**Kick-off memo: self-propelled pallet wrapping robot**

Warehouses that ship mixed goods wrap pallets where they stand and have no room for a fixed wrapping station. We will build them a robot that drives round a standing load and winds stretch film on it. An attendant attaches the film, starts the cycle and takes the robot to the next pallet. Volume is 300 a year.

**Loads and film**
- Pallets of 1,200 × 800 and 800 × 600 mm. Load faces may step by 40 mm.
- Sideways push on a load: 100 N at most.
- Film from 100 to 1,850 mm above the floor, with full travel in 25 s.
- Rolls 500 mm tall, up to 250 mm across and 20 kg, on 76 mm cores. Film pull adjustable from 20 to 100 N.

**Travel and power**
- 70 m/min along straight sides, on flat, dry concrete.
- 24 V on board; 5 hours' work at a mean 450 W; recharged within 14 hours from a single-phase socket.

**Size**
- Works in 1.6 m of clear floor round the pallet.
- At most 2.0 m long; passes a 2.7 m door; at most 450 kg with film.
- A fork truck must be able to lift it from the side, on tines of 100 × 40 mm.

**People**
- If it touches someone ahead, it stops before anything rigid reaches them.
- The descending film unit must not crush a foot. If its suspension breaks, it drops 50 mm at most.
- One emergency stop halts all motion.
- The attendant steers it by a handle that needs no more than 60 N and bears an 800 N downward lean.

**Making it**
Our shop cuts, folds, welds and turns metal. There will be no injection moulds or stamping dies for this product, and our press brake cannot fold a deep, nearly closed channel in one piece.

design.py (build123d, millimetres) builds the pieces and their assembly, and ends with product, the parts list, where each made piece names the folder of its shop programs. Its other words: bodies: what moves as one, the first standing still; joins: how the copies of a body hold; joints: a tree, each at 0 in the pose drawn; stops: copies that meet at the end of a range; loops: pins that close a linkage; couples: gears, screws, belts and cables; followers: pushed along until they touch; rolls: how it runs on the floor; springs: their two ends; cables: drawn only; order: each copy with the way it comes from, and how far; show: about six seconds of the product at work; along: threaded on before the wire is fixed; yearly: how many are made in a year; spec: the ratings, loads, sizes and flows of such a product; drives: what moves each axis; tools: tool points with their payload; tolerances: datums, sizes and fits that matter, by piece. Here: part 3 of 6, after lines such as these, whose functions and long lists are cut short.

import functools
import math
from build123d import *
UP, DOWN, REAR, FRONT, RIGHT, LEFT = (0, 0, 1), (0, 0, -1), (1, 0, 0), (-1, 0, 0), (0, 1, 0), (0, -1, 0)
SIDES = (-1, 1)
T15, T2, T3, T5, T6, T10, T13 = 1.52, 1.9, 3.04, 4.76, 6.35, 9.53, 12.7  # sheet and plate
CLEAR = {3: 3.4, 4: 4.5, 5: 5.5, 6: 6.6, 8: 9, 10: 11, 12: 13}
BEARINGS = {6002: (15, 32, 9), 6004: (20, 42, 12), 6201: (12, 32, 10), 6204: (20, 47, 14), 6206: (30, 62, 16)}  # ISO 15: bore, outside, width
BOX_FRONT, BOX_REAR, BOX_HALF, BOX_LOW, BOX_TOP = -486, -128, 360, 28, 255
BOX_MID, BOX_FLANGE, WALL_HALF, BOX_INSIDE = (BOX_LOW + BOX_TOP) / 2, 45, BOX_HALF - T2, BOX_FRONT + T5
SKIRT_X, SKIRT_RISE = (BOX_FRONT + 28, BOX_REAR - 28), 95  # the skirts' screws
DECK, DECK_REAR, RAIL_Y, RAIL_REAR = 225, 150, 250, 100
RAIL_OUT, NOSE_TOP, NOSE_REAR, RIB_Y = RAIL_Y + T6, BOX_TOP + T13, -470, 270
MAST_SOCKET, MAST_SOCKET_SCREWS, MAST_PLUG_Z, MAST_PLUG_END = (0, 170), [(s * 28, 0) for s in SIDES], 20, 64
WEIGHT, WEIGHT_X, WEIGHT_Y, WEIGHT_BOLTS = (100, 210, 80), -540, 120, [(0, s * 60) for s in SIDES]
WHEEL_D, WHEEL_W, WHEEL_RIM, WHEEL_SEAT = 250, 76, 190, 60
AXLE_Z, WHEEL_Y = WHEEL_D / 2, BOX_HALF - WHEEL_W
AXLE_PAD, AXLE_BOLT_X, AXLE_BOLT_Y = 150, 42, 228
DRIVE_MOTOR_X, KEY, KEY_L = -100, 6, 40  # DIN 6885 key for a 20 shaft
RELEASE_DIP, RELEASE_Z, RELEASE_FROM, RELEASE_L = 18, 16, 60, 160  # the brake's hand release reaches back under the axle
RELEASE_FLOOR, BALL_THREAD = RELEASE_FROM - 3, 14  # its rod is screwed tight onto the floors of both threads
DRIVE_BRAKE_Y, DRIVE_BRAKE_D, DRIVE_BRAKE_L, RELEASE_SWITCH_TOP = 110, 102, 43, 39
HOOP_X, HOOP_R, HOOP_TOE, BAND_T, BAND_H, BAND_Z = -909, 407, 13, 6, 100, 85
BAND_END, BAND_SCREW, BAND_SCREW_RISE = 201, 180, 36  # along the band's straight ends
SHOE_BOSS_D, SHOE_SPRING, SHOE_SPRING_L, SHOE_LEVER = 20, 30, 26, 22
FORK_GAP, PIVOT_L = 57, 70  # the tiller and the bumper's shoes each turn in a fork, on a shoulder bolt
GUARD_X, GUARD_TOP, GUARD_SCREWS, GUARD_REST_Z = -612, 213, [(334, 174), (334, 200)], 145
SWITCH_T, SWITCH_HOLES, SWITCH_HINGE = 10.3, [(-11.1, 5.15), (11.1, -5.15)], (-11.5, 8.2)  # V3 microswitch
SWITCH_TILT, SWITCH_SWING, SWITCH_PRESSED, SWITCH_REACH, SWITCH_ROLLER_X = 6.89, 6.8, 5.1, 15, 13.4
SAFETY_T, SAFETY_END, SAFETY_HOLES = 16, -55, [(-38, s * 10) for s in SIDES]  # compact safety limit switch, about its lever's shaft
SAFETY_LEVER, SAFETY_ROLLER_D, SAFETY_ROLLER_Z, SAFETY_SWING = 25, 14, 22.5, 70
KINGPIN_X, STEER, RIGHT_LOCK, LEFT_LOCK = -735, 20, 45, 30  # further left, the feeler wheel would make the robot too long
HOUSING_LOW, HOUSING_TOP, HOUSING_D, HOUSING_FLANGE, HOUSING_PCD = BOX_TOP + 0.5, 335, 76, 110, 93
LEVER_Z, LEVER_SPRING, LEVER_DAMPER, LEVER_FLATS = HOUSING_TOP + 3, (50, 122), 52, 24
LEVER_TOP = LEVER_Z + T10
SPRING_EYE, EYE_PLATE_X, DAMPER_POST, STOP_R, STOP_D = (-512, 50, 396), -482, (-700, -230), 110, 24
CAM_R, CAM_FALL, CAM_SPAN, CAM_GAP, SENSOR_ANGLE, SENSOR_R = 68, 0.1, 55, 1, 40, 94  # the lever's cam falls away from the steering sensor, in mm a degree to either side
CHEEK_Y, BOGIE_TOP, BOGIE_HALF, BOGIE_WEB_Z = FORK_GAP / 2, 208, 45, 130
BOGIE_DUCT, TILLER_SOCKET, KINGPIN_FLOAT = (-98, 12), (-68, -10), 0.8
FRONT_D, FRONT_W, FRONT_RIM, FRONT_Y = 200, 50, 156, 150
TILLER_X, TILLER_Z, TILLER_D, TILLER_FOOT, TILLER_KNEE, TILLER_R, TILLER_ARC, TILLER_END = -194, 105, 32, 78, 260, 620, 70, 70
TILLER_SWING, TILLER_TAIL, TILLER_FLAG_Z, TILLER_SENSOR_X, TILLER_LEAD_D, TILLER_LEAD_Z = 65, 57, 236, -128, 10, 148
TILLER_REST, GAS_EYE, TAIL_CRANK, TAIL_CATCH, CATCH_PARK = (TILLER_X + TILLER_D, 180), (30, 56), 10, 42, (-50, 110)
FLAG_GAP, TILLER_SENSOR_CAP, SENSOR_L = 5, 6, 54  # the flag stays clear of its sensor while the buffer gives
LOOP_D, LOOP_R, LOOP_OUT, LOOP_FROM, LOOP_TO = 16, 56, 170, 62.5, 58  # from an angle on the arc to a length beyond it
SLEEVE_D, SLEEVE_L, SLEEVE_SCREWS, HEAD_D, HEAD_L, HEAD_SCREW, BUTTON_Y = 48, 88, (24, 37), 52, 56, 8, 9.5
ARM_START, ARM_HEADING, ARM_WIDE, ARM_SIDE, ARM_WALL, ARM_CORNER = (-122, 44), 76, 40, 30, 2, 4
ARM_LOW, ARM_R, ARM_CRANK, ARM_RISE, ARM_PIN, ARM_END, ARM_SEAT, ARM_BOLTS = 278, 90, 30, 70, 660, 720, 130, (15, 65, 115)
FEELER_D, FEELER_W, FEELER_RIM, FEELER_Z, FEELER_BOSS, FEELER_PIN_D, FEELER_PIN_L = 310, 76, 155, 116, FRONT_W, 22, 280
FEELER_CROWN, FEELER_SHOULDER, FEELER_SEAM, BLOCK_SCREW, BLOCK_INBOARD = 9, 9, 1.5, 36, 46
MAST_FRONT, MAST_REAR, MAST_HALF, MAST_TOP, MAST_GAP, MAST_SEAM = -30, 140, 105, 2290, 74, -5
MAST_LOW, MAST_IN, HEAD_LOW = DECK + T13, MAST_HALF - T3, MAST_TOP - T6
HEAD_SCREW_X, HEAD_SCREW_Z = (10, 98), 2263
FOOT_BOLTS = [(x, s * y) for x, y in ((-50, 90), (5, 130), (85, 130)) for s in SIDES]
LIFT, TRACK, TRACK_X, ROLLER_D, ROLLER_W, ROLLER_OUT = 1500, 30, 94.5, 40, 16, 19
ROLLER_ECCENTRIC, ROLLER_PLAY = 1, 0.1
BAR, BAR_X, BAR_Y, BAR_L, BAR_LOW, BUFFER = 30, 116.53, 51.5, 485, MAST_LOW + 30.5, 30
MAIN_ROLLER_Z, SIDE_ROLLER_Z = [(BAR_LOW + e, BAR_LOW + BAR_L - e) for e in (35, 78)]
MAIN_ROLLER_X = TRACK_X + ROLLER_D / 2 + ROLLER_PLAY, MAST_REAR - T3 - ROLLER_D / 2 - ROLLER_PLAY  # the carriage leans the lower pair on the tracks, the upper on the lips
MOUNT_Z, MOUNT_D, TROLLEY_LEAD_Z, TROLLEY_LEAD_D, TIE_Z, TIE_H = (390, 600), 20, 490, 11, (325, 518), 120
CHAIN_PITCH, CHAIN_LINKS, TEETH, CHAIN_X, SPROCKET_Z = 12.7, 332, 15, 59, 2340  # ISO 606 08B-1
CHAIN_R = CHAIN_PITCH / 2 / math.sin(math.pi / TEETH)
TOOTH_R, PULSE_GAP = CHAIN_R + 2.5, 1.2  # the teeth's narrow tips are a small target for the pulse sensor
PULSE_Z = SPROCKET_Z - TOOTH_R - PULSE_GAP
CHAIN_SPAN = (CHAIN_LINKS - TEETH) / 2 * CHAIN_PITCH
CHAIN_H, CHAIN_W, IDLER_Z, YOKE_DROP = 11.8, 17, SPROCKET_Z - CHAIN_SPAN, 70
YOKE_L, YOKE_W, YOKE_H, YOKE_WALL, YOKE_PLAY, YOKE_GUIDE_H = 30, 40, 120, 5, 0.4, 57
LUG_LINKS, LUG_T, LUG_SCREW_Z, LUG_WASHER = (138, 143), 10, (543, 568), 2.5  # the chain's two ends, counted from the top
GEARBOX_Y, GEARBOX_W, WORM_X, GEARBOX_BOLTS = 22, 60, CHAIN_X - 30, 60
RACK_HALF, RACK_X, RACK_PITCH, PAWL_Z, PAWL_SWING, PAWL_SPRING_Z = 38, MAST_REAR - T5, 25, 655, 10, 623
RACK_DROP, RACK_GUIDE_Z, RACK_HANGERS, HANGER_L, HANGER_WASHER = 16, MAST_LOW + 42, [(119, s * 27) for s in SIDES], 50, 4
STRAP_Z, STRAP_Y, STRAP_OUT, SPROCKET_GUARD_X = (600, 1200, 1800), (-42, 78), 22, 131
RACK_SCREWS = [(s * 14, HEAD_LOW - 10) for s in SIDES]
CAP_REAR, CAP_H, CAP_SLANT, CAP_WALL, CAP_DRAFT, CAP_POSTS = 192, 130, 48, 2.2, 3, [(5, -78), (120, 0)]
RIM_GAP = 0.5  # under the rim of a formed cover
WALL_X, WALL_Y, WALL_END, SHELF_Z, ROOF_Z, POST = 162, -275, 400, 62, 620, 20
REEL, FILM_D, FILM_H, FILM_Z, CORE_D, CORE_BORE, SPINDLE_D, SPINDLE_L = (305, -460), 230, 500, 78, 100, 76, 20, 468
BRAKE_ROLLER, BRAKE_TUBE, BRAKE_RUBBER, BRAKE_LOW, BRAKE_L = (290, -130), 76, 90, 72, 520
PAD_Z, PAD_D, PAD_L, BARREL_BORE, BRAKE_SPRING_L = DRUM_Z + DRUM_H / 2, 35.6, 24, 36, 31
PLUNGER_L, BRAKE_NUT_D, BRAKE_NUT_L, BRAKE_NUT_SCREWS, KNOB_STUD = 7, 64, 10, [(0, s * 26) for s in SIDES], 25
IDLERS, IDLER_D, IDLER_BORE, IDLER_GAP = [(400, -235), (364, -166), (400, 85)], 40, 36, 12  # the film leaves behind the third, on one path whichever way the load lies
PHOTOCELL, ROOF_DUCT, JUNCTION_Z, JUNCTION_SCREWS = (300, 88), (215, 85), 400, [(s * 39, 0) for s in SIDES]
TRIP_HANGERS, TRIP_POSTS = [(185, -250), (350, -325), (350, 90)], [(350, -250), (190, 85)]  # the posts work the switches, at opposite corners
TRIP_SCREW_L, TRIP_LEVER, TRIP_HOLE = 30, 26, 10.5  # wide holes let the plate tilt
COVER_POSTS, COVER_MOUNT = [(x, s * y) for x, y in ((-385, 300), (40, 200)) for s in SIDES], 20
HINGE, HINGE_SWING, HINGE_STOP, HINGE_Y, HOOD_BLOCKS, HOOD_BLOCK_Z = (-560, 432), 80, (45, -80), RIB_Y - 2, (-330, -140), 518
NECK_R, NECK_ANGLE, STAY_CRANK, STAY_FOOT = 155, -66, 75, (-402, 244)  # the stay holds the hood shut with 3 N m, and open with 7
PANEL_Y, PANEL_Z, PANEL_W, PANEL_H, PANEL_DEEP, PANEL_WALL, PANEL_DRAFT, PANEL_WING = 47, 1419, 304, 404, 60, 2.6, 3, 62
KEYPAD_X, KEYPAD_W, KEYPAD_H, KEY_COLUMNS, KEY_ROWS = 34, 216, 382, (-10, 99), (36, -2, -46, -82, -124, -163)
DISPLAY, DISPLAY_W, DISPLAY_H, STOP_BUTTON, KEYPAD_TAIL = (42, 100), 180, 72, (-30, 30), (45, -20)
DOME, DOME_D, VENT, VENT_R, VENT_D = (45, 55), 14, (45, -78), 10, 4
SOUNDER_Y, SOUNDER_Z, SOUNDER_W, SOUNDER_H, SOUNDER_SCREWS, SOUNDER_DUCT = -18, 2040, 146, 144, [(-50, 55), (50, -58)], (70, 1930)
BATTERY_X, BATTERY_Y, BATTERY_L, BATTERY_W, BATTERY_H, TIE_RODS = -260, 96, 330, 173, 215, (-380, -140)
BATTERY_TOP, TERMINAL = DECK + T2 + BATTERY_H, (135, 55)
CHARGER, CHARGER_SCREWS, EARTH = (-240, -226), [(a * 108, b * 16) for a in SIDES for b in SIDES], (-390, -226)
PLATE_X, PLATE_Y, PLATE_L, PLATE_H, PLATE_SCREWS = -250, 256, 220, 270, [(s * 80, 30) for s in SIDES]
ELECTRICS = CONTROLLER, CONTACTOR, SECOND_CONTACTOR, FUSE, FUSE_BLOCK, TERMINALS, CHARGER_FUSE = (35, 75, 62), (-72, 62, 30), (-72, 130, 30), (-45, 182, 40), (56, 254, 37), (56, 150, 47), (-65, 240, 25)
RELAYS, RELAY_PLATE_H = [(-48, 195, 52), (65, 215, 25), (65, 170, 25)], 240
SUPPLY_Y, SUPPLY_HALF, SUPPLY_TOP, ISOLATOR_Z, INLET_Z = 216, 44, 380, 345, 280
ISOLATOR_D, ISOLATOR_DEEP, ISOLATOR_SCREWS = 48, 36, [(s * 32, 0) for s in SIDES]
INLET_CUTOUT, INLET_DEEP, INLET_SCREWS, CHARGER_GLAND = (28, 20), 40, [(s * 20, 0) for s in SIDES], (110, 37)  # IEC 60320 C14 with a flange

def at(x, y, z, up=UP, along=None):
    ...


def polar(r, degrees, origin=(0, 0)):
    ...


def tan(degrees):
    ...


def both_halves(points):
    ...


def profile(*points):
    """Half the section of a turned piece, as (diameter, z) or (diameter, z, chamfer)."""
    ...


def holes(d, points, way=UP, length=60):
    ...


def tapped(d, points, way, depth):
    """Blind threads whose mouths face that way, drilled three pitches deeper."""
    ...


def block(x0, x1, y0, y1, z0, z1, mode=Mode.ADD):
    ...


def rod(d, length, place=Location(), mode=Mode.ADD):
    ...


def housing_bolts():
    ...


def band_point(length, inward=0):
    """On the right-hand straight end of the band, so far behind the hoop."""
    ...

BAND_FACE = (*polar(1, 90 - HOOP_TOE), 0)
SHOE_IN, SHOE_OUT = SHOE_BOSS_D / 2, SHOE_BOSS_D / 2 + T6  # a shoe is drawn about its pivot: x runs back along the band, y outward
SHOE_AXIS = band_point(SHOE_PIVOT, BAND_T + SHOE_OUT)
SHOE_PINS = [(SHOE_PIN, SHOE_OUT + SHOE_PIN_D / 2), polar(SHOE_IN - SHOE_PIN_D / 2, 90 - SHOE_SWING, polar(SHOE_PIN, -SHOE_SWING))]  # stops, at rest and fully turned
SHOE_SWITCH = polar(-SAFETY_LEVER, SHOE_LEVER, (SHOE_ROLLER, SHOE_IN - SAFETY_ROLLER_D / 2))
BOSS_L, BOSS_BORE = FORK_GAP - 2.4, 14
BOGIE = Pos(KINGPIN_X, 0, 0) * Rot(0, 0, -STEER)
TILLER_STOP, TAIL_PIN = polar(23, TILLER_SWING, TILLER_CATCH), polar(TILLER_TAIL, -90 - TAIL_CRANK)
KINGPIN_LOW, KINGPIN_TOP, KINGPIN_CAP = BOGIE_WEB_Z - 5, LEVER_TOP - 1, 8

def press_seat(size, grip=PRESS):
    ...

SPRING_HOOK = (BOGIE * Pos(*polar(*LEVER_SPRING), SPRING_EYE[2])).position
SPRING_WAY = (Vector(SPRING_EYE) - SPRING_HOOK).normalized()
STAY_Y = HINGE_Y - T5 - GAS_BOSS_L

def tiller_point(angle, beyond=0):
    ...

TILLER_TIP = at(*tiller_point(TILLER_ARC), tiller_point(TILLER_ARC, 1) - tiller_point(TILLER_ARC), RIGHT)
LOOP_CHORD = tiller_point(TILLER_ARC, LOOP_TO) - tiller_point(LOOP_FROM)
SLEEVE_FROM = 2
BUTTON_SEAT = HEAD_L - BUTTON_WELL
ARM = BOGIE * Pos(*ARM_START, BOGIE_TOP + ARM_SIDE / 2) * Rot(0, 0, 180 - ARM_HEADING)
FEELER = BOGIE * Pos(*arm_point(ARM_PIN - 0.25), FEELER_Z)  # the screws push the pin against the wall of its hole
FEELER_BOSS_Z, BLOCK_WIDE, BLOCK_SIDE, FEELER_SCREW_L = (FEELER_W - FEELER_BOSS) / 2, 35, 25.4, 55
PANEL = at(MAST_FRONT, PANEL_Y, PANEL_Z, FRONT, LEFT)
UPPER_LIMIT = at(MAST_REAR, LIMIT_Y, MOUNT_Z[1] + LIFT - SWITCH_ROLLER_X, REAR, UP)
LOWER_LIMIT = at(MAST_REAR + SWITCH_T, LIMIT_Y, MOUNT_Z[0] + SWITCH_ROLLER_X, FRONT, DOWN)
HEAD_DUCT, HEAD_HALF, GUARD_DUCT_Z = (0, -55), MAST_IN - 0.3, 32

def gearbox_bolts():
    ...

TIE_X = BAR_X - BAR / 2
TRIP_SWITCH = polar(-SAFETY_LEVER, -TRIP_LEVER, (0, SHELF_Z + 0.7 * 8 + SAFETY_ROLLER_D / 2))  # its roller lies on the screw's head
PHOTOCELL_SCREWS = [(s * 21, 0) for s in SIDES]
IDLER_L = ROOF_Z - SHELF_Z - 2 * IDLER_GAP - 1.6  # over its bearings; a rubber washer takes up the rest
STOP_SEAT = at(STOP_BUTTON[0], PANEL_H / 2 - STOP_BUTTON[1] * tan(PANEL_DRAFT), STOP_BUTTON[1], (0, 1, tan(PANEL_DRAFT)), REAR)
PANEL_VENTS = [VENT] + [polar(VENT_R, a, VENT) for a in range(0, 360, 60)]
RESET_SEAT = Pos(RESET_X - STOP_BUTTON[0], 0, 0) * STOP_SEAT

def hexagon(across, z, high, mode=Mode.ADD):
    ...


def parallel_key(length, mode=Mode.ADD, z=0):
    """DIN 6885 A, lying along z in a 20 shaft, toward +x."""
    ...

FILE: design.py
def make_drive_brake():
    with BuildPart() as brake:
        revolve(profile((0, 0), (DRIVE_BRAKE_D, 0), (DRIVE_BRAKE_D, DRIVE_BRAKE_L, 3), (0, DRIVE_BRAKE_L)))
        block(30, RELEASE_FROM + 15, -8, 8, RELEASE_Z - 7, RELEASE_Z + 7)  # hand release
        rod(8, 18, at(RELEASE_FLOOR, 0, RELEASE_Z, REAR), Mode.SUBTRACT)
    return brake.part


def make_release_switch():  # the hand release opens it before the brake lets go
    with BuildPart() as body:
        block(DRIVE_BRAKE_D / 2, RELEASE_FROM + 13, -14, 14, RELEASE_Z + 7, RELEASE_SWITCH_TOP)
        chamfer(body.edges().filter_by(Axis.X), 1)
    return body.part


def make_ball_knob():
    with BuildPart() as knob:
        with Locations((0, 0, 10)):
            Sphere(12.5)
        split(bisect_by=Plane.XY)
        rod(8, BALL_THREAD, mode=Mode.SUBTRACT)
    return knob.part


def make_half_shaft():
    with BuildPart() as shaft:
        end = WHEEL_SEAT - 0.5
        revolve(profile((0, 195.1 - WHEEL_Y), (25, 195.1 - WHEEL_Y), (25, 0), (19.97, 0), (19.97, end, 1), (0, end)))
        tapped(8, [(0, 0, end)], UP, 22)
        parallel_key(KEY_L, Mode.SUBTRACT, WHEEL_SEAT / 2)
    return shaft.part


def spoked_centre(rim, width, boss, boss_low, boss_top, spokes=6):
    with BuildPart() as centre:
        revolve(profile((0, boss_low), (boss, boss_low, 1), (boss, width / 2 - 3), (rim - 14, width / 2 - 3), (rim - 10, 0), (rim, 0), (rim, width), (rim - 10, width),
                        (rim - 14, width / 2 + 3), (boss, width / 2 + 3), (boss, boss_top, 2), (0, boss_top)))
        with BuildSketch(Plane.XY.offset(width * 0.14)):
            with PolarLocations(0, spokes):
                Polygon(*both_halves([(boss / 2 - 3, 42 / spokes), (rim / 2 - 5, rim * 0.11 * 6 / spokes)]), align=None)
            Circle(rim / 2 - 2, mode=Mode.INTERSECT)
        extrude(amount=width * 0.72)
    return centre.part


def make_drive_wheel():
    with BuildPart() as wheel:
        add(spoked_centre(WHEEL_RIM, WHEEL_W, 62, 0, WHEEL_W - 4))
        holes(20, [(0, 0)], UP, 200)
        block(0, 12.8, -KEY / 2, KEY / 2, 0, WHEEL_SEAT, Mode.SUBTRACT)
        rod(40, 20, Pos(0, 0, WHEEL_SEAT), Mode.SUBTRACT)
        rod(41, 3, Pos(0, 0, WHEEL_W - 11), Mode.SUBTRACT)  # for the cap's bead
    return wheel.part


def make_hub_cap():
    with BuildPart() as cap:
        revolve(profile((37.4, -7), (39.4, -7), (40.8, -5), (40.8, -4.1), (39.8, -4.1), (39.8, 0), (48, 0), (48, 4, 2), (0, 4), (0, 2), (37.4, 2)))
    return cap.part


def make_drive_tyre():
    with BuildPart() as tyre:
        revolve(profile((WHEEL_RIM, 0), (WHEEL_D, 0, 5), (WHEEL_D, WHEEL_W, 5), (WHEEL_RIM, WHEEL_W)))
        for z, start in ((0, 0), (WHEEL_W - 26, 7.5)):  # two staggered rows of blocks
            with BuildSketch(Plane.XY.offset(z)):
                with PolarLocations(WHEEL_D / 2, 24, start):
                    Rectangle(12, 9)
            extrude(amount=26, mode=Mode.SUBTRACT)
    return tyre.part


def bearing_seats(low, top):
    seat, width = press_seat(6204)
    revolve(profile((0, low), (seat, low), (seat, low + width), (40, low + width), (40, top - width), (seat, top - width), (seat, top), (0, top)), mode=Mode.SUBTRACT)


def make_front_wheel():
    with BuildPart() as wheel:
        add(spoked_centre(FRONT_RIM, FRONT_W, 58, 0, FRONT_W))
        bearing_seats(0, FRONT_W)
    return wheel.part


def make_front_tyre():
    with BuildPart() as tyre:
        rim, edge, crest = FRONT_RIM / 2, FRONT_D / 2 - 2, FRONT_D / 2
        with BuildSketch(Plane.XZ) as section:
            with BuildLine():
                Polyline((edge, 0), (rim, 0), (rim, FRONT_W), (edge, FRONT_W))
                ThreePointArc((edge, FRONT_W), (crest, FRONT_W / 2), (edge, 0))
            make_face()
            fillet(section.vertices().group_by(Axis.X)[-1], 5)
        revolve(axis=Axis.Z)
    return tyre.part


def make_feeler_tyre():  # its tread rises to the mould's seam
    with BuildPart() as tyre:
        rim, edge, crest = FEELER_RIM / 2, FEELER_D / 2 - FEELER_CROWN, FEELER_D / 2
        with BuildSketch(Plane.XZ) as section:
            with Locations((0, FEELER_W / 2)):
                Polygon(*both_halves([(rim, -FEELER_W / 2), (edge, -FEELER_W / 2), (crest - FEELER_SEAM / 2, -FEELER_SEAM), (crest, -FEELER_SEAM)]), align=None)
            fillet(section.vertices().group_by(Axis.X)[1], FEELER_SHOULDER)
        revolve(axis=Axis.Z)
    return tyre.part


def make_feeler_wheel():
    with BuildPart() as wheel:
        add(spoked_centre(FEELER_RIM, FEELER_W, 56, FEELER_BOSS_Z, FEELER_BOSS_Z + FEELER_BOSS, 10))
        bearing_seats(FEELER_BOSS_Z, FEELER_BOSS_Z + FEELER_BOSS)
    return wheel.part


def strut_tube(length, stroke):
    with BuildPart() as tube:
        Cylinder(8, 10)
        block(0, 21, -5, 5, -5, 5)
        rod(18, length - stroke - 43, at(20, 0, 0, REAR))
        rod(8.06, length, at(26, 0, 0, REAR), Mode.SUBTRACT)
        holes(8.1, [(0, 0)])
    return tube.part


def strut_rod(stroke):
    with BuildPart() as bar:
        Cylinder(8, 10)
        block(-20, 0, -5, 5, -5, 5)
        rod(8, stroke + 30, at(-20, 0, 0, FRONT))
        holes(8.1, [(0, 0)])
    return bar.part


def make_eye_bolt():
    with BuildPart() as bolt:
        Torus(14, 4.2, rotation=(0, 90, 0))
        rod(8, 46, Pos(0, 0, -60))
    return bolt.part


def make_switch_body():
    with BuildPart() as body:
        with BuildSketch():
            RectangleRounded(27.8, 15.9, 1)
        extrude(amount=SWITCH_T)
        for z in (0, SWITCH_T - 2.4):
            block(-13, -10, 7.15, 9.15, z, z + 2.4)  # ears of the lever's pin
        rod(1.6, SWITCH_T - 2, Pos(*SWITCH_HINGE, 1), Mode.SUBTRACT)
        holes(3.1, SWITCH_HOLES)
        for x0, x1, y0, y1 in ((-9.25, -8.75, -15.95, -7), (13, 21.9, 4.25, 4.75), (13, 21.9, -1.75, -1.25)):
            block(x0, x1, y0, y1, SWITCH_T / 2 - 2.4, SWITCH_T / 2 + 2.4)  # terminals
    return body.part


def make_switch_lever():  # about its pin
    with BuildPart() as lever:
        Cylinder(0.7, SWITCH_T - 2.2)
        block(0, 25, 0.4, 0.9, -2.2, 2.2)
        block(23.5, 26.5, 0.4, 3.6, -1, 1)
        rod(4.8, 3.2, Pos(25, 3.6, -1.6))
    return lever.part


def make_safety_switch():
    with BuildPart() as body:
        with BuildSketch():
            with Locations((SAFETY_END + 32, 0)):
                RectangleRounded(64, 30, 3)
        extrude(amount=SAFETY_T)
        rod(6.1, SAFETY_T, Pos(0, 0, 4), Mode.SUBTRACT)
        rod(9.2, 2.2, Pos(0, 0, 4), Mode.SUBTRACT)
        for x, y in SAFETY_HOLES:
            rod(4, 10, Pos(x, y, 0), Mode.SUBTRACT)
    return body.part


def make_safety_lever():
    with BuildPart() as lever:
        rod(9, 2, Pos(0, 0, 4.1))
        rod(6, SAFETY_T - 3, Pos(0, 0, 4.1))
        with BuildSketch(Plane.XY.offset(SAFETY_T + 0.4)):
            with Locations((SAFETY_LEVER / 2, 0)):
                SlotCenterToCenter(SAFETY_LEVER, 10)
        extrude(amount=2.5)
        rod(5, 2, Pos(SAFETY_LEVER, 0, SAFETY_T + 2))
        rod(SAFETY_ROLLER_D, 6, Pos(SAFETY_LEVER, 0, SAFETY_ROLLER_Z - 3))
    return lever.part


def make_catch_pin():
    with BuildPart() as pin:
        revolve(profile((0, -PIVOT_L - 8.5), (8, -PIVOT_L - 8.5, 1.2), (8, 0), (12, 0), (12, 2.5), (8, 2.5), (8, 11, 0.8), (0, 11)))
        with Locations((3, 0, -PIVOT_L - 1.5)):
            Sphere(1.5)
        with Locations((0, 0, 19)):
            Torus(11.6, 0.9, rotation=(90, 0, 0))
    return pin.part


def make_tiller_socket():  # IEC 61076-2-101 M12
    with BuildPart() as socket:
        revolve(profile((0, -15), (16, -15, 0.5), (16, 0), (20, 0), (20, 4, 0.4), (12, 4), (12, -5), (0, -5)))
    return socket.part


def make_lead_plug():
    with BuildPart() as plug:
        revolve(profile((0, -4), (12, -4, 0.5), (12, 4), (15, 4), (15, 16, 0.5), (13, 16), (13, 34), (8, 42), (0, 42)))
    return plug.part


def make_proximity_sensor(cap=1):
    with BuildPart() as sensor:
        revolve(profile((0, 0), (10.5, 0), (10.5, -cap), (12, -cap), (12, -50), (8, -SENSOR_L), (0, -SENSOR_L)))
    return sensor.part


def make_lift_gearmotor():
    with BuildPart() as case:
        y = GEARBOX_W / 2 + 2
        with BuildSketch(Plane.XZ):
            with Locations((-6, -1)):
                RectangleRounded(92, 86, 10)
        extrude(amount=-GEARBOX_W)
        with Locations((WORM_X - CHAIN_X, y, 0)):
            with Locations((0, 0, -50)):
                Cylinder(25, 20)
            with Locations((0, 0, -140)):
                Cylinder(31.5, 164)
        rod(20.06, 50, at(0, 0, 0, RIGHT), Mode.SUBTRACT)
        for x, z in gearbox_bolts():
            rod(6, 14, at(x, 0, z, RIGHT), Mode.SUBTRACT)
    return case.part


def make_lift_shaft():
    with BuildPart() as shaft:
        revolve(profile((0, -GEARBOX_Y - 49.9), (19.98, -GEARBOX_Y - 49.9), (19.98, 26, 1), (0, 26)))
        parallel_key(22, Mode.SUBTRACT, 11)
    return shaft.part


def sprocket_plate():
    with BuildSketch(Plane.XY.offset(-3.6)) as plate:
        Circle(TOOTH_R)
        with PolarLocations(CHAIN_R, TEETH):
            Circle(4.35, mode=Mode.SUBTRACT)
            Polygon(*both_halves([(-1.9, 3.9), (4, 6.8)]), align=None, mode=Mode.SUBTRACT)
    extrude(plate.sketch, 7.2)


def make_drive_sprocket():
    with BuildPart() as sprocket:
        sprocket_plate()
        rod(45, 24.4)
        holes(20, [(0, 0)])
        block(0, 12.8, -KEY / 2, KEY / 2, -4, 25, Mode.SUBTRACT)
        holes(6, [(0, 18, 14)], RIGHT, 18)
    return sprocket.part


def make_idler_sprocket():
    with BuildPart() as sprocket:
        sprocket_plate()
        Cylinder(22, 12)
        holes(24.6, [(0, 0)])
    return sprocket.part


def make_idler_race():
    with BuildPart() as race:
        revolve(profile((12, -15), (20, -15), (20, -6), (24, -6), (24, 6), (20, 6), (20, 15), (12, 15)))
    return race.part


def make_chain():
    def pin(k):
        run, wrap = CHAIN_SPAN / CHAIN_PITCH, TEETH / 2
        side, k = divmod(k, run + wrap)
        x, y = (CHAIN_R, -k * CHAIN_PITCH) if k < run else polar(CHAIN_R, (run - k) * 360 / TEETH, (0, -CHAIN_SPAN))
        return (-x, -CHAIN_SPAN - y) if side else (x, y)
    with BuildPart() as chain:
        with BuildSketch(Plane.XY.offset(3.9), Plane.XY.offset(-CHAIN_W / 2)):
            with Locations((0, -CHAIN_SPAN / 2)):
                SlotCenterToCenter(CHAIN_SPAN, 2 * CHAIN_R + CHAIN_H, rotation=90)
                SlotCenterToCenter(CHAIN_SPAN, 2 * CHAIN_R - CHAIN_H, rotation=90, mode=Mode.SUBTRACT)
        extrude(amount=CHAIN_W / 2 - 3.9)
        top, low = [pin(k)[1] for k in LUG_LINKS]
        block(0, 2 * CHAIN_R, low - 6.8, top + 6.8, -5.65, 5.65, Mode.SUBTRACT)  # the connecting links straddle the lug
        block(0, 2 * CHAIN_R, low + 5.5, top - 5.5, -CHAIN_W, CHAIN_W, Mode.SUBTRACT)
        with Locations(*[pin(k) for k in range(CHAIN_LINKS) if not LUG_LINKS[0] <= k <= LUG_LINKS[1]]):
            Cylinder(4.25, 8)
        with Locations(*map(pin, LUG_LINKS)):
            Cylinder(2.22, CHAIN_W)
    return chain.part

def make_flange_housing():  # UCFL204
    with BuildPart() as housing:
        with BuildSketch():
            Circle(30)
            with Locations((45, 0), (-45, 0)):
                Circle(11.5)
            Polygon(*both_halves([(-49.7, 10.5), (-12.3, 27.3), (12.3, 27.3), (49.7, 10.5)]), align=None)
        extrude(amount=12)
        rod(58, 25.5)
        holes(28.8, [(0, 0)])
        holes(12, [(s * 45, 0) for s in SIDES])
    return housing.part


def make_flange_ring():
    with BuildPart() as ring:
        revolve(profile((20, 2.3), (28.2, 2.3), (28.2, 33.3), (20, 33.3)))
        holes(6, [(0, 13, 29)], RIGHT, 8)
    return ring.part


def make_star_knob():
    with BuildPart() as knob:
        with BuildSketch(Plane.XY.offset(13)):
            Circle(20)
            with PolarLocations(24, 7):
                Circle(7.5, mode=Mode.SUBTRACT)
        extrude(amount=13)
        rod(14, 13)
        rod(8, KNOB_STUD, Pos(0, 0, -KNOB_STUD))
    return knob.part


def make_battery():
    with BuildPart() as battery:
        with BuildSketch():
            RectangleRounded(BATTERY_L - 4, BATTERY_W - 4, 8)
        extrude(amount=BATTERY_H - 25)
        with BuildSketch(Plane.XY.offset(BATTERY_H - 25)):
            RectangleRounded(BATTERY_L, BATTERY_W, 8)
        extrude(amount=25)
        for s in SIDES:
            rod(20, 10, Pos(s * TERMINAL[0], TERMINAL[1], BATTERY_H))
        for k in range(6):
            rod(22, 3, Pos(44 * k - 110, 10, BATTERY_H))
    return battery.part


def eared_box(length, width, high, screws, d, fins=0):
    with BuildPart() as case:
        with BuildSketch():
            RectangleRounded(2 * max(x for x, _ in screws) + 14, width, 3)
        extrude(amount=3)
        with BuildSketch():
            RectangleRounded(length, width, 3)
        extrude(amount=high)
        holes(CLEAR[d], screws)
        if fins:
            with Locations((0, 0, high)):
                with GridLocations(length / (fins + 1), 0, fins, 1):
                    Box(length / (fins + 1) / 2, width, 12, mode=Mode.SUBTRACT)
    return case.part


def ears(part):
    return [(s * part[2], 0) for s in SIDES]


def make_mast_socket():
    with BuildPart() as socket:
        add(eared_box(40, 36, 2 * MAST_PLUG_Z, MAST_SOCKET_SCREWS, 4))
        rod(28, 12, at(0, 6, MAST_PLUG_Z, RIGHT), Mode.SUBTRACT)
        block(-1.5, 1.5, 6, 18, MAST_PLUG_Z, MAST_PLUG_Z + 15.5, Mode.SUBTRACT)  # keyway
    return socket.part


def make_mast_plug():  # it passes through the mast's foot
    with BuildPart() as plug:
        revolve(profile((0, 6), (28, 6, 0.5), (28, 18), (33, 18, 0.5), (33, 36, 1), (28, 36), (28, MAST_PLUG_END, 2), (0, MAST_PLUG_END)))
        block(-1.5, 1.5, -15.5, 0, 6, 18)
    return plug.part


def make_charger():
    with BuildPart() as case:
        add(eared_box(196, 56, 120, CHARGER_SCREWS, 5, 12))
        rod(14, 14, at(CHARGER_GLAND[0], 0, CHARGER_GLAND[1], FRONT))  # gland of the mains lead
    return case.part


def make_earth_lug():
    with BuildPart() as lug:
        rod(8.5, 1.7)
        block(0, 9, -2.4, 2.4, 0, 1.7)
        rod(4.8, 7, at(8.75, 0, 2.4, REAR))
        rod(3.1, 6, at(9.75, 0, 2.4, REAR), Mode.SUBTRACT)
        holes(5.3, [(0, 0)])
    return lug.part


def make_isolator():
    with BuildPart() as case:
        add(eared_box(ISOLATOR_D, ISOLATOR_D + 6, 15, ISOLATOR_SCREWS, 4))
        rod(ISOLATOR_D, ISOLATOR_DEEP, Pos(0, 0, -ISOLATOR_DEEP))
        rod(12.1, 12, Pos(0, 0, 3), Mode.SUBTRACT)
        rod(18.2, 4.2, Pos(0, 0, 3), Mode.SUBTRACT)
    return case.part


def make_isolator_knob():
    with BuildPart() as knob:
        rod(18, 4, Pos(0, 0, 3.1))
        rod(12, 13, Pos(0, 0, 3.1))
        rod(40, 5, Pos(0, 0, 15.2))
        block(-5, 5, -19, 19, 20, 35)
    return knob.part


def make_mains_inlet():  # IEC 60320 C14
    with BuildPart() as inlet:
        with BuildSketch():
            RectangleRounded(50, 23, 6)
        extrude(amount=3)
        with BuildSketch():
            RectangleRounded(*[size - 0.6 for size in INLET_CUTOUT], 2)
        extrude(amount=-INLET_DEEP)
        block(-12, 12, -8, 8, -14, 3, Mode.SUBTRACT)
        with Locations((-7, -2, -14), (0, 2, -14), (7, -2, -14)):
            Box(2, 4, 24)
        holes(CLEAR[3], INLET_SCREWS)
    return inlet.part


def make_photocell():
    with BuildPart() as cell:
        add(eared_box(28, 44, 44, PHOTOCELL_SCREWS, 4))
        rod(18, 5, at(0, 22, 28, RIGHT))
    return cell.part


def make_sounder():
    with BuildPart() as case:
        with BuildSketch():
            RectangleRounded(SOUNDER_W, SOUNDER_H, 4)
        extrude(amount=45)
        block(-SOUNDER_W / 2 - 20, 0, -55, 68, 0, 34)
        with Locations((-SOUNDER_W / 2 - 12, 6, 34)):
            with GridLocations(0, 19, 1, 6):
                Box(10, 11, 12, mode=Mode.SUBTRACT)  # terminals
        with Locations((SOUNDER_W / 2, 0, 20)):
            with GridLocations(0, 19, 1, 7):
                Box(8, 11, 14, mode=Mode.SUBTRACT)  # vents
        block(8, 62, 10, 58, 44, 45, Mode.SUBTRACT)
        block(-42, 6, -62, -32, 44, 45, Mode.SUBTRACT)
        rod(30, 4, Pos(30, -42, 45))  # the horn
        holes(3, [(*polar(9, a, (30, -42)), 49) for a in range(0, 360, 60)], UP, 6)
        holes(CLEAR[3], SOUNDER_SCREWS, UP, 100)
        holes(9, [(x, y, 33) for x, y in SOUNDER_SCREWS])
    return case.part


def make_sounder_plug():
    with BuildPart() as plug:
        block(-SOUNDER_W / 2 - 36, -SOUNDER_W / 2, -72, -55, 12, 36)
        chamfer(plug.edges().filter_by(Axis.X), 2)
    return plug.part


def make_keypad():
    with BuildPart() as foil:
        with BuildSketch():
            with Locations((KEYPAD_X, 0)):
                RectangleRounded(KEYPAD_W, KEYPAD_H, 5)
            with Locations(DISPLAY):
                RectangleRounded(DISPLAY_W, DISPLAY_H, 2, mode=Mode.SUBTRACT)
        extrude(amount=1.2)
        rod(DOME_D, 3.2, Pos(*DOME, 0))  # an embossed dome
        fillet(foil.edges().group_by(Axis.Z)[-1], 1.8)
        holes(VENT_D, PANEL_VENTS)
    return foil.part


def make_pad(width, high, t, r):
    with BuildPart() as pad:
        with BuildSketch():
            RectangleRounded(width, high, r)
        extrude(amount=t)
        chamfer(pad.edges().group_by(Axis.Z)[-1], t / 3)
    return pad.part


def make_display():
    with BuildPart() as display:
        block(-90, 90, -32.5, 32.5, -11, -9.4)
        block(-82, 82, -28, 28, -9.4, 0)
    return display.part


def make_stop_body():
    with BuildPart() as body:
        revolve(profile((0, -20), (22, -20), (22, 0), (38, 0), (38, 4), (30, 6), (30, 13), (20.1, 13), (20.1, 0), (0, 0)))
    return body.part


def make_stop_head():
    with BuildPart() as head:
        revolve(profile((0, 5), (20, 5), (20, 18), (33, 18), (33, 27), (40, 29), (40, 40, 3), (20, 42), (0, 42)))
    return head.part


def make_stop_contacts():
    with BuildPart() as contacts:
        block(-19, 19, -12, 12, -47, -12)
        rod(22, 8, Pos(0, 0, -20), Mode.SUBTRACT)
    return contacts.part


def make_reset_button():
    with BuildPart() as button:
        revolve(profile((0, -34), (20, -34, 1), (20, -14), (22, -14, 0.5), (22, 0), (30, 0), (30, 12, 1.5), (22, 12), (22, 22, 2), (0, 22)))
    return button.part


def make_push_button():
    with BuildPart() as button:
        revolve(profile((0, -18), (12, -18, 0.5), (12, 0), (15, 0), (15, 2, 0.5), (9, 2), (9, 4, 1), (0, 4)))
    return button.part


def make_standoff(length):
    with BuildPart() as post:
        hexagon(5.5, 0, length)
        rod(3, 6, Pos(0, 0, -6))
        rod(3, 7, Pos(0, 0, length - 7), Mode.SUBTRACT)
    return post.part


def threaded_rod(length):
    with BuildPart() as bar:
        revolve(profile((0, -length), (8, -length, 0.6), (8, 0, 0.6), (0, 0)))
    return bar.part


def make_hood_insert():
    with BuildPart() as insert:
        revolve(profile((5, 0), (6, 0), (6, -10), (5, -10)))
    return insert.part


# ---- Where the copies lie

def lengthwise(y):
    return at(0, y, 0, LEFT, REAR)


def lengthwise_pair(inner, t):
    return [lengthwise(-inner), lengthwise(inner + t)]


def crosswise_pair(x, t):
    return [at(x + t, 0, 0, FRONT, LEFT), at(x, 0, 0, REAR, RIGHT)]


def flipped_pair(z):
    return [Pos(0, 0, z) * Rot(180, 0, 0), Pos(0, 0, z)]


def outward(x, y, z):
    return [at(x, s * y, z, (0, s, 0), REAR) for s in SIDES]


def on(frames, points, z=0, flip=False):
    frames = frames if isinstance(frames, list) else [frames]
    return [frame * Pos(*p, z) * Rot(180 * flip, 0, 0) for frame in frames for p in points]


def lifted(frames, *heights, flip=False):
    frames = frames if isinstance(frames, list) else [frames]
    return [frame * Pos(0, 0, z) * Rot(180 * flip, 0, 0) for frame in frames for z in heights]


def strut(start, end, axis):
    return [Location(Plane(p, x_dir=end - start, z_dir=axis)) for p in (start, end)]


def switch_lever(switch, pressed=0):
    return switch * Pos(*SWITCH_HINGE, SWITCH_T / 2) * Rot(0, 0, SWITCH_TILT - pressed)


def way(frame, direction=UP):
    return (frame * Pos(direction)).position - frame.position


WORLD, KING = Location(), Pos(KINGPIN_X, 0, 0)
WHEELS = outward(0, WHEEL_Y, AXLE_Z)
FRONT_WHEELS = [BOGIE * p for p in outward(0, FRONT_Y, FRONT_D / 2)]
BAND_CLAMPS = [at(x, s * y, BAND_Z, (BAND_FACE[0], s * BAND_FACE[1], 0), UP) for s in SIDES for x, y in [band_point(BAND_SCREW)]]
SHOES = [p * Pos(*SHOE_AXIS, 0) * Rot(0, 0, -HOOP_TOE) for p in flipped_pair(BAND_Z)]
SHOE_PIVOTS, SHOE_SPRINGS = [Pos(p.position) for p in SHOES], [p * at(SHOE_SPRING, SHOE_IN, 0, RIGHT, REAR) for p in SHOES]
BUMPER_SWITCHES = [at(*(p * Pos(*SHOE_SWITCH, 0)).position - Vector(0, 0, FORK_GAP / 2), UP, way(p, RIGHT)) for p in SHOES]
TRIP_SWITCHES = [Pos(*post, 0) * Rot(0, 0, turn) * at(TRIP_SWITCH[0], SAFETY_ROLLER_Z, TRIP_SWITCH[1], LEFT, REAR) for post, turn in zip(TRIP_POSTS, (0, 180))]
DRIVE_BRAKE = at(DRIVE_MOTOR_X, DRIVE_BRAKE_Y, AXLE_Z, RIGHT, (1, 0, -tan(RELEASE_DIP)))
RELEASE = DRIVE_BRAKE * at(RELEASE_FLOOR + RELEASE_L, 0, RELEASE_Z, REAR)
MAST_CONNECTOR, TILLER_CONNECTOR = at(*MAST_SOCKET, DECK - T10, DOWN, REAR), BOGIE * at(*TILLER_SOCKET, BOGIE_TOP - T10, DOWN)
JUNCTION, WEIGHTS = at(WALL_X + T3, 0, JUNCTION_Z, REAR, UP), [Pos(WEIGHT_X, s * WEIGHT_Y, NOSE_TOP) for s in SIDES]
SUPPLY, ISOLATOR, INLET = [at(RAIL_REAR + T5, SUPPLY_Y, z, REAR, RIGHT) for z in (0, ISOLATOR_Z, INLET_Z)]
SENSOR_BRACKET = KING * Pos(0, 0, NOSE_TOP) * Rot(0, 0, SENSOR_ANGLE) * Pos(SENSOR_R, 0, 0)
SENSORS = [(SENSOR_BRACKET * at(0, 0, LEVER_Z + T10 / 2 - NOSE_TOP, FRONT), SENSOR_R - CAM_R - CAM_GAP, T3),  # seat, how far the face stands out, sheet
           (BOGIE * Pos(TILLER_SENSOR_X, 0, BOGIE_TOP), TILLER_FLAG_Z - BOGIE_TOP - FLAG_GAP, T10), (Pos(CHAIN_X, 0, MAST_TOP), PULSE_Z - MAST_TOP, T6)]
ACROSS = way(BOGIE, RIGHT)
GAS_SPRING = strut(*[(BOGIE * Pos(x, T10 / 2 + 5, z)).position for x, z in (GAS_EYE, (TILLER_X + TAIL_PIN[0], TILLER_Z + TAIL_PIN[1]))], ACROSS)
STAY_PIN = polar(STAY_CRANK, NECK_ANGLE, HINGE)
STAY = strut(*[Vector(x, 5 - STAY_Y, z) for x, z in (STAY_FOOT, STAY_PIN)], RIGHT)
DAMPER = strut(Vector(*DAMPER_POST, LEVER_TOP + 5), (BOGIE * Pos(LEVER_DAMPER, 0, LEVER_TOP + 5)).position, UP)
TILLER_PIVOT, BUFFER_AXIS = [BOGIE * at(x, 0, z, RIGHT, REAR) for x, z in ((TILLER_X, TILLER_Z), TILLER_REST)]
TILLER_HEAD = BOGIE * TILLER_TIP * Pos(0, 0, SLEEVE_FROM + SLEEVE_L)
BLOCK_Z = ARM_WALL + (BLOCK_SIDE - ARM_SIDE) / 2
ARM_TIP = ARM * Pos(ARM_PIN, 0, ARM_RISE - BLOCK_Z)  # its screw draws the block up against the tube
ROLLERS = ([at(x, s * (BAR_Y + BAR / 2 + ROLLER_OUT), z - ROLLER_ECCENTRIC, (0, s, 0), UP) for x, z in zip(MAIN_ROLLER_X, MAIN_ROLLER_Z) for s in SIDES]
           + [at(TIE_X - ROLLER_OUT, s * BAR_Y, z - ROLLER_ECCENTRIC, FRONT, UP) for z in SIDE_ROLLER_Z for s in SIDES])
SPROCKET, CHAIN_IDLER = at(CHAIN_X, 0, SPROCKET_Z, LEFT, REAR), at(CHAIN_X, 0, IDLER_Z, LEFT, REAR)
PAWL = at(BAR_X, 0, PAWL_Z, LEFT, REAR)
SWITCHES, SCREWED_FROM_TOP = [LOWER_LIMIT, UPPER_LIMIT], (False, True)
BRAKE_AXIS, REEL_AXIS, IDLER_AXES = Pos(*BRAKE_ROLLER, 0), Pos(*REEL, 0), [Pos(*p, 0) for p in IDLERS]
BRAKE_LINE, FLANGE_UNIT = at(0, BRAKE_ROLLER[1], PAD_Z, REAR, UP), Pos(*BRAKE_ROLLER, ROOF_Z + T5) * Rot(0, 0, 90)
IDLER_LOW = SHELF_Z + IDLER_GAP
IDLER_TOP = IDLER_LOW + IDLER_L
CASE = PANEL * Pos(0, 0, RIM_GAP)
STOP, RESET = [CASE * seat * Pos(0, 0, 1) for seat in (STOP_SEAT, RESET_SEAT)]
KEYS = on(CASE, [(x, y) for y in KEY_ROWS for x in KEY_COLUMNS], PANEL_DEEP + 1.2)
PLATES = [Pos(PLATE_X, s * PLATE_Y, DECK) * Rot(0, 0, 90 - 90 * s) for s in (1, -1)]
ON_PLATE = {part: plate * at(part[0], 0, part[1], LEFT, REAR) for plate, parts in zip(PLATES, (ELECTRICS, RELAYS)) for part in parts}
PIVOTS = [TILLER_PIVOT] + SHOE_PIVOTS
BATTERIES = [Pos(BATTERY_X, s * BATTERY_Y, DECK + T2) * Rot(0, 0, 90 - 90 * s) for s in SIDES]


def inward(x, y, z):
    return [at(x, s * y, z, (0, -s, 0), REAR) for s in SIDES]


PLACES = {
    "Deck": [Pos(0, 0, DECK - T10)], "Floor": [Pos(0, 0, BOX_LOW)], "Rail": lengthwise_pair(RAIL_Y, T6),
    "Front wall": [Pos(0, 0, BOX_MID)], "Wheel wall": flipped_pair(BOX_MID),
    "Axle seat": [Pos(0, s * AXLE_BOLT_Y, AXLE_PAD) * Rot(0, 0, 90 - 90 * s) for s in SIDES],
    "Nose plate": [Pos(0, 0, BOX_TOP)], "Nose rib": lengthwise_pair(RIB_Y, T6),
    "Guard bracket": crosswise_pair(GUARD_X, T5), "Guard rest": [Pos(BOX_FRONT, 0, 0) * p for p in flipped_pair(GUARD_REST_Z)],
    "Shoe arm": lifted(SHOES, -FORK_GAP / 2 - T6, FORK_GAP / 2), "Shoe stop": on(SHOES, SHOE_PINS, -FORK_GAP / 2 - T6), "Spring seat": lifted(SHOE_SPRINGS, -SHOE_SPRING_L - T6),
    "Counterweight": WEIGHTS, "Weight bolt, thread lock": on(WEIGHTS, WEIGHT_BOLTS, -T13, True),
    "Steering stop": on(KING, [polar(STOP_R, s * (lock + math.degrees(math.asin((BOGIE_HALF + STOP_D / 2) / STOP_R)))) for s, lock in zip(SIDES, (RIGHT_LOCK, LEFT_LOCK))], BOGIE_TOP - T10),
    "Damper post": [Pos(*DAMPER_POST, NOSE_TOP)], "Cover post": on(WORLD, COVER_POSTS, DECK), "Sensor bracket": [SENSOR_BRACKET], "Eye plate": [at(EYE_PLATE_X, SPRING_EYE[1], NOSE_TOP, REAR, RIGHT)],
    "Skirt": lengthwise_pair(WALL_HALF, T2), "Skirt screw": [p for x in SKIRT_X for s in SIDES for p in outward(x, BOX_HALF, BOX_MID + s * SKIRT_RISE)],

    "Axle gearbox": [Pos(0, 0, AXLE_Z)], "Drive motor": [at(DRIVE_MOTOR_X, -75, AXLE_Z, RIGHT, REAR)], "Drive brake": [DRIVE_BRAKE],
    "Release switch": [DRIVE_BRAKE], "Release rod": [RELEASE], "Release knob": lifted(RELEASE, -BALL_THREAD),
    "Axle bolt": on(WORLD, [(a * AXLE_BOLT_X, b * AXLE_BOLT_Y) for a in SIDES for b in SIDES], AXLE_PAD - 16, True),
    "Half shaft": WHEELS, "Wheel key": lifted(WHEELS, WHEEL_SEAT / 2), "Drive wheel": WHEELS, "Drive tyre": WHEELS,
    "Wheel washer": lifted(WHEELS, WHEEL_SEAT), "Wheel screw, thread lock": lifted(WHEELS, WHEEL_SEAT + 2), "Hub cap": lifted(WHEELS, WHEEL_W - 4),

    "Bumper band": [Pos(0, 0, BAND_Z)], "Bumper shoe": SHOES, "Band clamp": BAND_CLAMPS,
    "Band screw": on(BAND_CLAMPS, [(s * BAND_SCREW_RISE, 0) for s in SIDES], T2),
    "Shoe boss": lifted(SHOE_PIVOTS, -BOSS_L / 2), "Shoe bush": [p for pivot in SHOE_PIVOTS for p in lifted(pivot, BOSS_L / 2) + lifted(pivot, -BOSS_L / 2, flip=True)],
    "Pivot bolt": lifted(PIVOTS, FORK_GAP / 2 + T6, flip=True), "Pivot nut": lifted(PIVOTS, FORK_GAP / 2 + T6),
    "Bumper spring": lifted(SHOE_SPRINGS, -SHOE_SPRING_L), "Spring screw": lifted(SHOE_SPRINGS, -SHOE_SPRING_L - T6, flip=True) + lifted(SHOE_SPRINGS, T6),  # their tips centre the spring
    "Safety switch": BUMPER_SWITCHES + TRIP_SWITCHES,
    "Safety switch lever": [p * Rot(0, 0, s * (SHOE_LEVER - 90)) for p, s in zip(BUMPER_SWITCHES, SIDES)] + [p * Rot(0, 0, -TRIP_LEVER) for p in TRIP_SWITCHES],
    "Safety switch screw": on(BUMPER_SWITCHES, SAFETY_HOLES, -T6, True) + on(TRIP_SWITCHES, SAFETY_HOLES, -T5, True),
    "Left guard": [WORLD], "Right guard": [WORLD], "Guard screw": [at(GUARD_X - T3, s * y, z, FRONT) for s in SIDES for y, z in GUARD_SCREWS],
    "Switch body": SWITCHES, "Switch lever": [switch_lever(p, SWITCH_PRESSED * (p is LOWER_LIMIT)) for p in SWITCHES],
    "Switch screw": [q for p, top in zip(SWITCHES, SCREWED_FROM_TOP) for q in on(p, SWITCH_HOLES, SWITCH_T * top, not top)],
    "Nut plate": [p * Pos(0, 0, -T5 - T3 if top else SWITCH_T + T5) for p, top in zip(SWITCHES, SCREWED_FROM_TOP)],

    "Kingpin housing": lifted(KING, HOUSING_LOW), "Housing screw": on(KING, housing_bolts(), NOSE_TOP + 12),
    "Kingpin bearing": lifted(KING, HOUSING_LOW, HOUSING_TOP - BEARINGS[6206][2]), "Kingpin spacer": lifted(KING, HOUSING_LOW + BEARINGS[6206][2]),
    "Kingpin": lifted(BOGIE, KINGPIN_LOW), "Kingpin shim": lifted(KING, HOUSING_TOP), "Steering lever": lifted(BOGIE, LEVER_Z),
    "Kingpin cap": lifted(KING, LEVER_TOP), "Kingpin screw, thread lock": lifted(KING, LEVER_TOP + KINGPIN_CAP),
    "Spring post": on(BOGIE, [polar(*LEVER_SPRING)], LEVER_TOP), "Spring post screw": on(BOGIE, [polar(*LEVER_SPRING)], LEVER_Z, True),
    "Steering spring": [at(*SPRING_HOOK + SPRING_WAY * 8, SPRING_WAY)], "Eye bolt": [at(*SPRING_EYE, FRONT, RIGHT)],
    "Eye nut": [at(EYE_PLATE_X, *SPRING_EYE[1:], FRONT), at(EYE_PLATE_X + T10, *SPRING_EYE[1:], REAR)],
    "Damper tube": DAMPER[:1], "Damper rod": DAMPER[1:], "Gas spring tube": GAS_SPRING[:1], "Gas spring rod": GAS_SPRING[1:], "Stay tube": STAY[:1], "Stay rod": STAY[1:],
    "Strut screw": lifted(DAMPER + GAS_SPRING[1:], -5) + lifted(GAS_SPRING[0], 5, flip=True) + lifted(STAY, -5),
    "Steering sensor": lifted(*SENSORS[0][:2]), "Tiller sensor": lifted(*SENSORS[1][:2]), "Proximity sensor": lifted(*SENSORS[2][:2]),
    "Sensor nut": [p for seat, _, t in SENSORS for p in lifted(seat, 0) + lifted(seat, -t, flip=True)],
    "Bogie cheek": [BOGIE * p for p in lengthwise_pair(CHEEK_Y, T6)], "Bogie top": lifted(BOGIE, BOGIE_TOP - T10), "Bogie web": lifted(BOGIE, BOGIE_WEB_Z),
    "Stub axle": lifted(FRONT_WHEELS, -FRONT_Y), "Front wheel": FRONT_WHEELS, "Front tyre": FRONT_WHEELS,
    "Wheel bearing": lifted(FRONT_WHEELS, 0, FRONT_W - BEARINGS[6204][2]) + lifted(FEELER, FEELER_BOSS_Z, FEELER_BOSS_Z + FEELER_BOSS - BEARINGS[6204][2]),
    "Wheel spacer": lifted(FRONT_WHEELS, BEARINGS[6204][2]) + lifted(FEELER, FEELER_BOSS_Z + BEARINGS[6204][2]),
    "Wheel circlip": lifted(FRONT_WHEELS, FRONT_W + 0.1) + lifted(FEELER, FEELER_BOSS_Z - 1.2, FEELER_BOSS_Z + FEELER_BOSS + 0.1),
    "Tiller stop": [BOGIE * at(TILLER_STOP[0], -CHEEK_Y - T6, TILLER_STOP[1], RIGHT)], "Gas spring boss": [BOGIE * at(GAS_EYE[0], CHEEK_Y + T6, GAS_EYE[1], LEFT), at(STAY_PIN[0], T5 - HINGE_Y, STAY_PIN[1], RIGHT)],
    "Tiller buffer": lifted(BUFFER_AXIS, 0.5 - CHEEK_Y), "Catch pin": [BOGIE * at(CATCH_PARK[0], CHEEK_Y + T6, CATCH_PARK[1], RIGHT, UP)],
    "Tiller socket": [TILLER_CONNECTOR], "Socket nut": lifted(TILLER_CONNECTOR, -T10, flip=True), "Lead plug": [TILLER_CONNECTOR],

    "Tiller tube": [BOGIE], "Tiller boss": lifted(TILLER_PIVOT, -BOSS_L / 2), "Tiller bush": lifted(TILLER_PIVOT, BOSS_L / 2) + lifted(TILLER_PIVOT, -BOSS_L / 2, flip=True),
    "Tiller bolt": lifted(BUFFER_AXIS, -CHEEK_Y - T6, flip=True), "Tiller nut": lifted(BUFFER_AXIS, CHEEK_Y + T6),
    "Tiller plug": [BOGIE * Pos(TILLER_X, 0, TILLER_FOOT - T5)], "Tiller tail": [BOGIE * at(TILLER_X, T10 / 2, TILLER_Z, LEFT, REAR)], "Tiller flag": [BOGIE * Pos(TILLER_X, 0, TILLER_FLAG_Z)],
    "Grip loop": [BOGIE * at(*tiller_point(LOOP_FROM), LOOP_CHORD.cross(Vector(0, s, 0)), LOOP_CHORD) for s in SIDES],
    "Tiller sleeve": lifted(TILLER_HEAD, -SLEEVE_L), "Tiller head": [TILLER_HEAD], "Tiller head screw": [TILLER_HEAD * at(0, -SLEEVE_D / 2, -HEAD_SCREW, LEFT)],
    "Sleeve screw": [TILLER_HEAD * at(-SLEEVE_D / 2, 0, z - SLEEVE_L, FRONT) for z in SLEEVE_SCREWS], "Drive button": on(TILLER_HEAD, [(s * BUTTON_Y, 0) for s in SIDES], BUTTON_SEAT),

    "Feeler arm": [ARM], "Arm bolt": on(ARM, [(x, 0) for x in ARM_BOLTS], BLOCK_Z + BLOCK_SIDE / 2), "Arm block": lifted(ARM, BLOCK_Z), "Feeler block": [ARM_TIP], "Block screw": on(ARM_TIP, [(-BLOCK_SCREW, 0)], BLOCK_SIDE / 2 + ARM_WALL),
    "Feeler screw": [ARM_TIP * at(FEELER_PIN_D / 2 - 0.25 + FEELER_SCREW_L, 0, s * 6, REAR) for s in SIDES],
    "Feeler pin": lifted(FEELER, FEELER_BOSS_Z), "Feeler wheel": [FEELER], "Feeler tyre": [FEELER],

    "Mast": [WORLD], "Mast side": [WORLD], "Mast foot": [Pos(0, 0, DECK)], "Foot bolt": on(WORLD, FOOT_BOLTS, MAST_LOW),
    "Track": on(WORLD, [(TRACK_X - TRACK / 2, s * (MAST_IN - TRACK / 2)) for s in SIDES], MAST_LOW), "Cable strap": [Pos(MAST_FRONT + T3, 0, z) for z in STRAP_Z],
    "Partition": [WORLD], "Rack block": [Pos(RACK_X, 0, 0)], "Catch rack": [at(RACK_X, 0, 0, REAR, RIGHT)], "Rack screw": [at(MAST_REAR, y, z, REAR) for y, z in RACK_SCREWS],
    "Rack guide screw": [at(RACK_X, 0, RACK_GUIDE_Z, REAR)], "Rack washer": [at(MAST_REAR, 0, RACK_GUIDE_Z, REAR)], "Rack hanger": [WORLD], "Rack buffer": on(WORLD, RACK_HANGERS, MAST_TOP),
    "Hanger washer": on(WORLD, RACK_HANGERS, HEAD_LOW + HANGER_L - HANGER_WASHER), "Hanger screw, thread lock": on(WORLD, RACK_HANGERS, HEAD_LOW),
    "Lift buffer": [p for z, flip in ((MAST_LOW, False), (HEAD_LOW, True)) for p in on(WORLD, [(BAR_X, s * BAR_Y) for s in SIDES], z, flip)], "Stud nut": on(WORLD, [(BAR_X, s * BAR_Y) for s in SIDES], MAST_TOP),
    "Head plate": [Pos(0, 0, HEAD_LOW)], "Head cheek": lengthwise_pair(HEAD_HALF - T10, T10), "Head screw": [p for x in HEAD_SCREW_X for p in outward(x, MAST_HALF, HEAD_SCREW_Z)],
    "Motor plate": lifted(SPROCKET, -GEARBOX_Y), "Lift gearmotor": [Pos(CHAIN_X, GEARBOX_Y, SPROCKET_Z)], "Gearmotor screw": on(SPROCKET, gearbox_bolts(), T6 - GEARBOX_Y),

    "Lift shaft": [SPROCKET], "Sprocket key": lifted(SPROCKET, 11), "Drive sprocket": [SPROCKET], "Sprocket screw": [SPROCKET * at(0, 10 + 12, 14, RIGHT)], "Chain": [SPROCKET],
    "Idler yoke": [Pos(CHAIN_X, 0, IDLER_Z)], "Idler sprocket": [CHAIN_IDLER * Rot(0, 0, -180 / TEETH)], "Idler race": [CHAIN_IDLER],
    "Idler bolt": lifted(CHAIN_IDLER, 20), "Idler nut": lifted(CHAIN_IDLER, -20, flip=True),
    "Yoke guide": [Pos(CHAIN_X, 0, MAST_LOW) * p for p in lengthwise_pair(YOKE_W / 2 + YOKE_PLAY, T6)],
    "Tension screw": [Pos(CHAIN_X, 0, IDLER_Z - YOKE_DROP + YOKE_WALL)], "Tension nut": [at(CHAIN_X, 0, DECK, DOWN)],
    "Sprocket guard": [at(SPROCKET_GUARD_X, 0, MAST_TOP, REAR, RIGHT)], "Cap post": on(WORLD, CAP_POSTS, MAST_TOP), "Mast cap": [Pos(0, 0, MAST_TOP + RIM_GAP)], "Cap screw": on(WORLD, CAP_POSTS, MAST_TOP + RIM_GAP + CAP_H),

    "Trolley bar": on(WORLD, [(BAR_X, s * BAR_Y) for s in SIDES]), "Trolley tie": [at(TIE_X, 0, z, REAR, RIGHT) for z in TIE_Z],
    "Chain lug": [WORLD], "Lug washer": [at(TIE_X + T6, 0, z, REAR) for z in LUG_SCREW_Z], "Lug screw, thread lock": [at(TIE_X + T6 + LUG_WASHER, 0, z, REAR) for z in LUG_SCREW_Z],
    "Roller": ROLLERS, "Roller pin": ROLLERS, "Roller bearing": lifted(ROLLERS, -BEARINGS[6201][2] / 2),
    "Roller circlip": lifted(ROLLERS, BEARINGS[6201][2] / 2 + 0.1), "Roller screw": on(ROLLERS[:4], [(ROLLER_ECCENTRIC, 0)], -ROLLER_OUT - BAR, True),
